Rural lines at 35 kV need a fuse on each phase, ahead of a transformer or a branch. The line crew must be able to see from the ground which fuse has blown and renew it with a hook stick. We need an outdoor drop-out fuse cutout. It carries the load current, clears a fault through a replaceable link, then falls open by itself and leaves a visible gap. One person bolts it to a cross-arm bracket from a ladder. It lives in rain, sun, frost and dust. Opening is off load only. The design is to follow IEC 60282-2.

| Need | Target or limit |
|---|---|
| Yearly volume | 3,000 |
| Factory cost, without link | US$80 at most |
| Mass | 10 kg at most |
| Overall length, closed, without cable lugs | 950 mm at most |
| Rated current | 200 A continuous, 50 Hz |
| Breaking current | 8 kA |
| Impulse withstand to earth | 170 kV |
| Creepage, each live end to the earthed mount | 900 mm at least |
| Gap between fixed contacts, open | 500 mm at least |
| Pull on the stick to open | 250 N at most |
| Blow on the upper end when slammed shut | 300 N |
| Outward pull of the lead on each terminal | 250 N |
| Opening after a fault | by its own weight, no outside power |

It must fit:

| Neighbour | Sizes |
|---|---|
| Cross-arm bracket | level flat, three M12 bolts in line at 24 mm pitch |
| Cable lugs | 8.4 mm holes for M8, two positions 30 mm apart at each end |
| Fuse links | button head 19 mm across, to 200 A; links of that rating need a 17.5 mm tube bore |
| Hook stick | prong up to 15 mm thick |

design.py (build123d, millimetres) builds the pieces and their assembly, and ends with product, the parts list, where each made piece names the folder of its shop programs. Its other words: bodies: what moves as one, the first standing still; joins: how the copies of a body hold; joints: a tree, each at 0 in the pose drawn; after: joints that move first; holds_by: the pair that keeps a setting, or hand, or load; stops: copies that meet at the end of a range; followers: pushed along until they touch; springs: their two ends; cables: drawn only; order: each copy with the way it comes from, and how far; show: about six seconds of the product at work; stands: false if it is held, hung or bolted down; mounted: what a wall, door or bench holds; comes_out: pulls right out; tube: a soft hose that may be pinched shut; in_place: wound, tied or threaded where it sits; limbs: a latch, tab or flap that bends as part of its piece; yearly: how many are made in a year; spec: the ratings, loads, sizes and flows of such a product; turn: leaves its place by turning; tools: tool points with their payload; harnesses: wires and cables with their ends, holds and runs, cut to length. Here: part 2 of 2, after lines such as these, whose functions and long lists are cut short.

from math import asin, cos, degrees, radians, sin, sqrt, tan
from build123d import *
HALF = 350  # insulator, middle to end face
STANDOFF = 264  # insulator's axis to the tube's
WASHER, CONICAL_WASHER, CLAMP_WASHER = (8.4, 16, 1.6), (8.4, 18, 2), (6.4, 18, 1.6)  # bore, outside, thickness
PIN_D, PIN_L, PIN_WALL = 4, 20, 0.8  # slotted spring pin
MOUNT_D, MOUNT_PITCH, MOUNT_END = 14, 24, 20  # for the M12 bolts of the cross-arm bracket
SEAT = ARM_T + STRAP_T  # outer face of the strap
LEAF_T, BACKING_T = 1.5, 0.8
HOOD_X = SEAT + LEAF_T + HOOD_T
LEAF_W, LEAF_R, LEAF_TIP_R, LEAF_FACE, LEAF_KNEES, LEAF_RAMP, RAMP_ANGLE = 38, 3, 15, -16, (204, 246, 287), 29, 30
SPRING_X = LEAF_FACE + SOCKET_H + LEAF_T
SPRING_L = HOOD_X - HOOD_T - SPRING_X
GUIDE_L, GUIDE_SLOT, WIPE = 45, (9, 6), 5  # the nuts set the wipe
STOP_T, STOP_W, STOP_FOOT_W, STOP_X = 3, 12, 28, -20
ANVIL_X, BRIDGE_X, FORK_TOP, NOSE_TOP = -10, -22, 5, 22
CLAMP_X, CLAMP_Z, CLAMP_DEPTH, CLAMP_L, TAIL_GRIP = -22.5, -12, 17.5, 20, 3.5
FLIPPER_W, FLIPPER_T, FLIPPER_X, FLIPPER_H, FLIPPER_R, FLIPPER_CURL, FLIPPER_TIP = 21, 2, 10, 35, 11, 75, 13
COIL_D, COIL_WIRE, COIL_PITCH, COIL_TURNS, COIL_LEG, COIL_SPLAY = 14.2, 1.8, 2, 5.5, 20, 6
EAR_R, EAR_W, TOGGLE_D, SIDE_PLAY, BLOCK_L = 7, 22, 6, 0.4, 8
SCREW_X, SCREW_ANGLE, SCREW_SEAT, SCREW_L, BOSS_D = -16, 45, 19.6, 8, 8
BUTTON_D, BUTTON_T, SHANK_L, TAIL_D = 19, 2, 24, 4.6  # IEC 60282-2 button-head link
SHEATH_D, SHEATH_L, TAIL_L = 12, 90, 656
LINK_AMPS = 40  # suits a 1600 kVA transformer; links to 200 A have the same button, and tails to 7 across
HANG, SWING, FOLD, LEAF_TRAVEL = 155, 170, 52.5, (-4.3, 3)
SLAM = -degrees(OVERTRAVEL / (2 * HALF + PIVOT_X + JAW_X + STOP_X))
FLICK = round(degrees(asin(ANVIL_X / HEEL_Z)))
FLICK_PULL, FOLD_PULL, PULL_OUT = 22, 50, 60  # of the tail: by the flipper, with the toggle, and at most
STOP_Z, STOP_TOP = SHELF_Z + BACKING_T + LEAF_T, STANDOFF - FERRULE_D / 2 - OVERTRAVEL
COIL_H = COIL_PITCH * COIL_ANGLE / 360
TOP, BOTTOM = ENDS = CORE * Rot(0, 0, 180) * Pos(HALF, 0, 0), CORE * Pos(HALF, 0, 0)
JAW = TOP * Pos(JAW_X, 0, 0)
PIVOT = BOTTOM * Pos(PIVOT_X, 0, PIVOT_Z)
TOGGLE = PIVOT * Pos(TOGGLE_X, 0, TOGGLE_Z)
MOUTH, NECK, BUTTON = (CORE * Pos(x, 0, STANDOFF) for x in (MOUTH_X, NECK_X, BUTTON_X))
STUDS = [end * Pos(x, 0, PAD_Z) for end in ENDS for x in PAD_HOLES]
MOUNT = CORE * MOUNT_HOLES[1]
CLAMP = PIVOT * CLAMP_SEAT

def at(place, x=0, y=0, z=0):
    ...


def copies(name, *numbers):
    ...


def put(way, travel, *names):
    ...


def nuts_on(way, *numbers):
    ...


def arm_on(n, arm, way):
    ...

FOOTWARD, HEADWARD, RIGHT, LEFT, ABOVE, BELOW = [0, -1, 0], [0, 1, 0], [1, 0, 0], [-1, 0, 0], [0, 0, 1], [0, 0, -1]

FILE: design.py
MADE = {
    ("mild steel S235", "zinc steel"): ["Centre sleeve", "End fitting"],
    ("structural steel S355", "zinc steel"): ["Tongue", "Upper arm", "Lower arm", "Terminal support", "Jaw bracket", "Guide horn", "Closing stop"],
    ("pultruded GRP", "#b8c49a plastic"): ["Core rod"],
    ("silicone HTV", "#555a62 rubber"): ["Housing"],
    ("copper ETP", "tin"): ["Strap"],
    ("stainless steel 304", "stainless steel"): ["Hood", "Journal pin", "Contact spring"],  # pin and spring are hard-drawn
    ("stainless steel 304", "blackened steel"): ["Flipper"],
    ("stainless spring steel 301", "stainless steel"): ["Jaw spring", "Lower spring", "Flipper spring"],
    ("copper ETP", "silver"): ["Contact leaf", "Lower contact"],  # half-hard strip; the steel springs behind them give the force
    ("phosphor bronze", "silver"): ["Guide blade"],
    ("brass CC754S", "brass"): ["Hinge", "Lower ferrule", "Upper ferrule"],
    ("brass CC754S", "silver"): ["Trunnion"],
    ("brass C360", "brass"): ["Cap"],  # silvered on its contact faces
    ("insulation winding", "#b4bfc6 paint"): ["Fuse tube"],  # glass and epoxy, wound onto the liner
    ("insulation winding", "#3a302c plastic"): ["Liner"],  # rolled from vulcanised fibre
}
STAINLESS = {
    "Arm bolt": "ISO4017 M8x20", "Terminal bolt": "ISO4017 M8x25", "Hood bolt": "ISO4017 M8x30", "Hinge bolt": "ISO7380 M8x40", "Clamp bolt": f"ISO4017 M6x{CLAMP_L}",
    "Nut": "ISO4032 M8", "Small nut": "ISO4032 M5", "Washer": "ISO7089 M8", "Clamp washer": "large washer ISO7093 M6, 18 x 1.6",
    **{name: f"spring lock washer M{d}, DIN 127 B" for name, d in (("Lock washer", 8), ("Clamp lock washer", 6), ("Jaw lock washer", 5))},
    "Conical washer": "conical spring washer M8, DIN 6796", "Jaw screw": "ISO7045 M5x16", "Ferrule screw": f"ISO7045 M4x{SCREW_L}",
    "Spring pin": f"slotted spring pin ISO 8752 {PIN_D} x {PIN_L}",
    "Toggle pin": f"RIVET {TOGGLE_D}x{EAR_W}",  # hollow ends, rolled over so that the joint stays free
}
LINK = f"expulsion fuse link 35 kV {LINK_AMPS} A type K, button head {BUTTON_D}"

product = {
    "name": "35 kV drop-out fuse cutout",
    "yearly": 3000,
    "pieces": {
        **{name: {"folder": name.lower().replace(" ", "_"), "material": material, "finish": finish} for (material, finish), names in MADE.items() for name in names},
        **{name: {"bought": size, "material": "stainless steel 304", "finish": "stainless steel"} for name, size in STAINLESS.items()},
        "Guide screw": {"bought": f"extra low head socket screw M5x{GUIDE_L}", "material": "stainless steel 304", "finish": "stainless steel",
                        "threads": [{"male": True, "d": 5, "pitch": 0.8, "from": [0, 0, 0], "to": [0, 0, -GUIDE_L]}]},
        "Arcing rivet": {"bought": f"RIVET 3x{LEAF_T}", "material": "copper", "finish": "copper"},
        "Link button": {"bought": LINK, "material": "copper", "finish": "tin", "grams": 9},
        "Link sheath": {"bought": LINK, "material": "copper", "finish": "tin", "grams": 12},  # paper over a copper crimp
    },
    "bodies": {
        "frame": ["Tongue-1"],
        "trunnion": ["Trunnion-1", "Journal pin-1", "Spring pin-1", "Clamp bolt-1", "Clamp washer-1", "Clamp lock washer-1", "Flipper spring-1"],
        "flipper": ["Flipper-1"],
        "tube": ["Fuse tube-1", "Liner-1", "Lower ferrule-1", "Upper ferrule-1", "Toggle pin-1", "Spring pin-2", *copies("Ferrule screw", 1, 2), "Cap-1", "Link button-1"],
        "link": ["Link sheath-1"],
    },
    "joins": [
        ["Tongue-1", "Centre sleeve-1", "weld"], ["Guide horn-1", "Jaw bracket-1", "weld"],  # MAG, before galvanising
        *[[name, "Core rod-1", "crimp"] for name in ("Centre sleeve-1", "End fitting-1", "End fitting-2")],
        *[["Housing-1", name, "overmould"] for name in ("Core rod-1", "Centre sleeve-1", "Tongue-1", "End fitting-1", "End fitting-2")],
        *[[name, "Fuse tube-1", "glue"] for name in ("Liner-1", "Upper ferrule-1", "Lower ferrule-1")],
        ["Spring pin-1", "Trunnion-1", "press"], ["Spring pin-1", "Journal pin-1", "press"], ["Spring pin-2", "Upper ferrule-1", "press"],
    ],
    "joints": [
        # Latched at 0 only; open, the holder swings freely, and where it hangs it lifts out of its slots
        {"name": "swing", "type": "hinge", "on": "frame", "moves": "trunnion", "at": at(PIVOT), "axis": RIGHT, "range": [SLAM, SWING], "holds_by": ["Contact leaf-1", "Cap-1"]},
        {"name": "toggle", "type": "hinge", "on": "trunnion", "moves": "tube", "at": at(TOGGLE), "axis": LEFT, "range": [0, FOLD],
         "after": {"melt": PULL_OUT, "flick": FLICK, "swing": FOLD}, "holds_by": ["Flipper-1", "Lower ferrule-1"]},
        # The link, taut with 30 N, holds the flipper at 0 until it melts
        {"name": "flick", "type": "hinge", "on": "trunnion", "moves": "flipper", "at": at(PIVOT), "axis": RIGHT, "range": [0, FLICK], "after": {"melt": PULL_OUT}, "holds_by": "load"},
        # The element parts; flipper and gas throw sheath and tail right out
        {"name": "melt", "type": "slide", "on": "tube", "moves": "link", "at": at(BUTTON, SHANK_L), "axis": FOOTWARD, "range": [0, PULL_OUT], "holds_by": "load", "comes_out": True},
    ],
    "stops": [
        {"joint": "swing", "at": SLAM, "between": ["Upper ferrule-1", "Closing stop-1"]}, {"joint": "swing", "at": SWING, "between": ["Trunnion-1", "Hinge-1"]},
        *[{"joint": "toggle", "at": end, "between": ["Lower ferrule-1", "Trunnion-1"]} for end in (0, FOLD)],
        {"joint": "flick", "at": 0, "between": ["Flipper-1", "Lower ferrule-1"]}, {"joint": "flick", "at": FLICK, "between": ["Flipper-1", "Trunnion-1"]},
        {"joint": "melt", "at": 0, "between": ["Link sheath-1", "Link button-1"]},
    ],
    "limbs": [{"name": "leaf", "of": "Contact leaf-1", "box": [[LEAF_FACE - 1, -LEAF_W, LEAF_KNEES[0]], [HOOD_X, LEAF_W, LEAF_KNEES[2] + LEAF_RAMP]],
               "at": at(TOP, SEAT + LEAF_T / 2, 0, LEAF_KNEES[0]), "axis": LEFT, "range": list(LEAF_TRAVEL), "with": ["Guide screw-1", *copies("Small nut", 3, 4, 5)]}],
    "followers": [{"joint": "leaf", "between": ["leaf", "Cap-1"], "toward": -1}],
    "springs": [
        {"copy": "Contact spring-1", "from": ["frame", at(TOP, SPRING_X + SPRING_L, 0, STANDOFF)], "to": ["leaf", at(TOP, SPRING_X, 0, STANDOFF)]},
        {"copy": "Flipper spring-1", "from": ["trunnion", at(PIVOT, ANVIL_X + COIL_WIRE / 2, COIL_H / 2, COIL_LEG - 1)], "to": ["flipper", at(PIVOT, FLIPPER_X - COIL_WIRE / 2, -COIL_H / 2, COIL_LEG - 1)]},
    ],
    "harnesses": [{
        "name": "Link tail", "after": "Cap-1",
        "ends": {"element": {"on": "Link sheath-1", "by": "lead", "at": at(BUTTON, SHANK_L + SHEATH_L), "out": FOOTWARD},
                 "clamp": {"on": "Clamp washer-1", "by": "screw", "at": at(CLAMP, CLAMP_WASHER[1] / 2, 0, TAIL_D / 2), "out": FOOTWARD}},
        "runs": [["element", TAIL_L, at(MOUTH), at(PIVOT, 10, 0, 37), at(PIVOT, 14, 0, 25), at(PIVOT, 14), at(PIVOT, 9, 0, -10), "clamp"]],
        "cables": [{"kind": "1x10 tinned copper rope", "d": TAIL_D, "from": "element", "to": "clamp", "cores": [["L", "1", "1", "grey", LINK_AMPS]]}],
    }],
    "order": [
        {"put": ["Tongue-1"]}, put(ABOVE, 20, "Centre sleeve-1"), put(FOOTWARD, 2 * HALF, "Core rod-1"),
        put(HEADWARD, 40, "End fitting-1"), put(FOOTWARD, 40, "End fitting-2"), {"put": ["Housing-1"], "in_place": "poured"},
        *arm_on(1, "Upper arm-1", HEADWARD), *arm_on(2, "Lower arm-1", FOOTWARD),
        {"group": "jaw", "steps": [
            {"put": ["Jaw bracket-1"]}, put(FOOTWARD, 30, "Guide horn-1"), put(HEADWARD, 60, "Jaw spring-1"), put(HEADWARD, 60, *copies("Guide blade", 1, 2)),
            put(RIGHT, 10, "Arcing rivet-2"), put(LEFT, 10, "Arcing rivet-1"),
            put(FOOTWARD, 50, "Closing stop-1"), put(ABOVE, 110, *copies("Jaw screw", 1, 2)), *[put(BELOW, 10, *copies(name, 1, 2)) for name in ("Jaw lock washer", "Small nut")]]},
        {"group": "hood", "steps": [
            {"put": ["Contact leaf-1"]}, put(FOOTWARD, 50, "Guide screw-1"),
            *[put(HEADWARD, 50, name) for name in ("Small nut-3", "Contact spring-1", "Hood-1", "Small nut-4", "Small nut-5")]]},
        put(FOOTWARD, 20, "Hinge-1"), put(BELOW, 70, "Lower contact-1"), put(BELOW, 70, "Lower spring-1"),
        put(FOOTWARD, 50, "Conical washer-1"), put(FOOTWARD, 50, "Hinge bolt-1"), *nuts_on(HEADWARD, 7),
        {"group": "toggle", "steps": [
            {"put": ["Trunnion-1"]}, put(FOOTWARD, 30, "Flipper spring-1"), put(FOOTWARD, 30, "Flipper-1"), put(LEFT, 70, "Journal pin-1"),
            put(FOOTWARD, 30, "Spring pin-1"), *[put(BELOW, 30, name) for name in ("Clamp washer-1", "Clamp lock washer-1", "Clamp bolt-1")]]},
        {"group": "holder", "steps": [
            {"put": ["Liner-1"]}, {"put": ["Fuse tube-1"], "in_place": "wound"}, put(FOOTWARD, 50, "Lower ferrule-1"),
            put([-1, 0, 1], 15, "Ferrule screw-1"), put([1, 0, 1], 15, "Ferrule screw-2"), put(HEADWARD, 50, "Upper ferrule-1"),
            put(LEFT, 30, "Spring pin-2"), put(FOOTWARD, 60, "@toggle"), put(LEFT, 40, "Toggle pin-1"),
            put(HEADWARD, 150, "Link button-1", "Link sheath-1"), put(HEADWARD, 30, "Cap-1")]},
        put(FOOTWARD, 50, "@jaw"),  # jaw and hood are lined up on the closed holder, then bolted
        {"put": ["@holder"], "turn": {"at": at(PIVOT), "axis": RIGHT, "angle": HANG}, "path": [[0, 10, 0], [0, 12.5, 8.5], [0, 0, 80]]},
        put(HEADWARD, 50, "@hood"), put(HEADWARD, 10, *copies("Washer", 8, 9)), put(HEADWARD, 40, *copies("Hood bolt", 1, 2)), *nuts_on(FOOTWARD, 5, 6),
    ],
    "show": [
        {"move": {"melt": FLICK_PULL, "flick": FLICK}, "seconds": 0.7},
        {"move": {"melt": FOLD_PULL, "swing": FOLD - 1.5, "toggle": FOLD}, "seconds": 0.9},
        {"move": {"swing": SWING, "toggle": 0}, "seconds": 1.5},
        {"move": {"melt": 0, "flick": 0}, "seconds": 1.2},
        {"move": {"swing": 0}, "seconds": 1.6},
    ],
    "stands": False,
    "mounted": ["Tongue-1"],
    "spec": {"volts": 35000, "amps": 200, "hz": 50, "ka": 8, "bil_kv": 170, "watts_lost": 45,  # with the largest link
             "swap": {"pull": HEADWARD, "grip": "Trunnion-1", "release": "swing", "live": True, "tools": True},  # by hook stick, off load
             "mates": [["Terminal bolt-2", "stud M8", at(STUDS[1]), ABOVE], ["Terminal bolt-4", "stud M8", at(STUDS[3]), ABOVE],
                       ["Tongue-1", f"holes {MOUNT_PITCH}", at(MOUNT), list(MOUNT.z_axis.direction)], ["Upper ferrule-1", f"button head {BUTTON_D}", at(BUTTON), HEADWARD]],
             "loads": [{"on": "Strap-1", "newtons": 250, "way": HEADWARD, "at": at(STUDS[1])}, {"on": "Strap-2", "newtons": 250, "way": FOOTWARD, "at": at(STUDS[3])},
                       {"on": "Closing stop-1", "newtons": 300, "way": BELOW, "at": at(JAW, STOP_X, 0, STOP_TOP)}]},
}
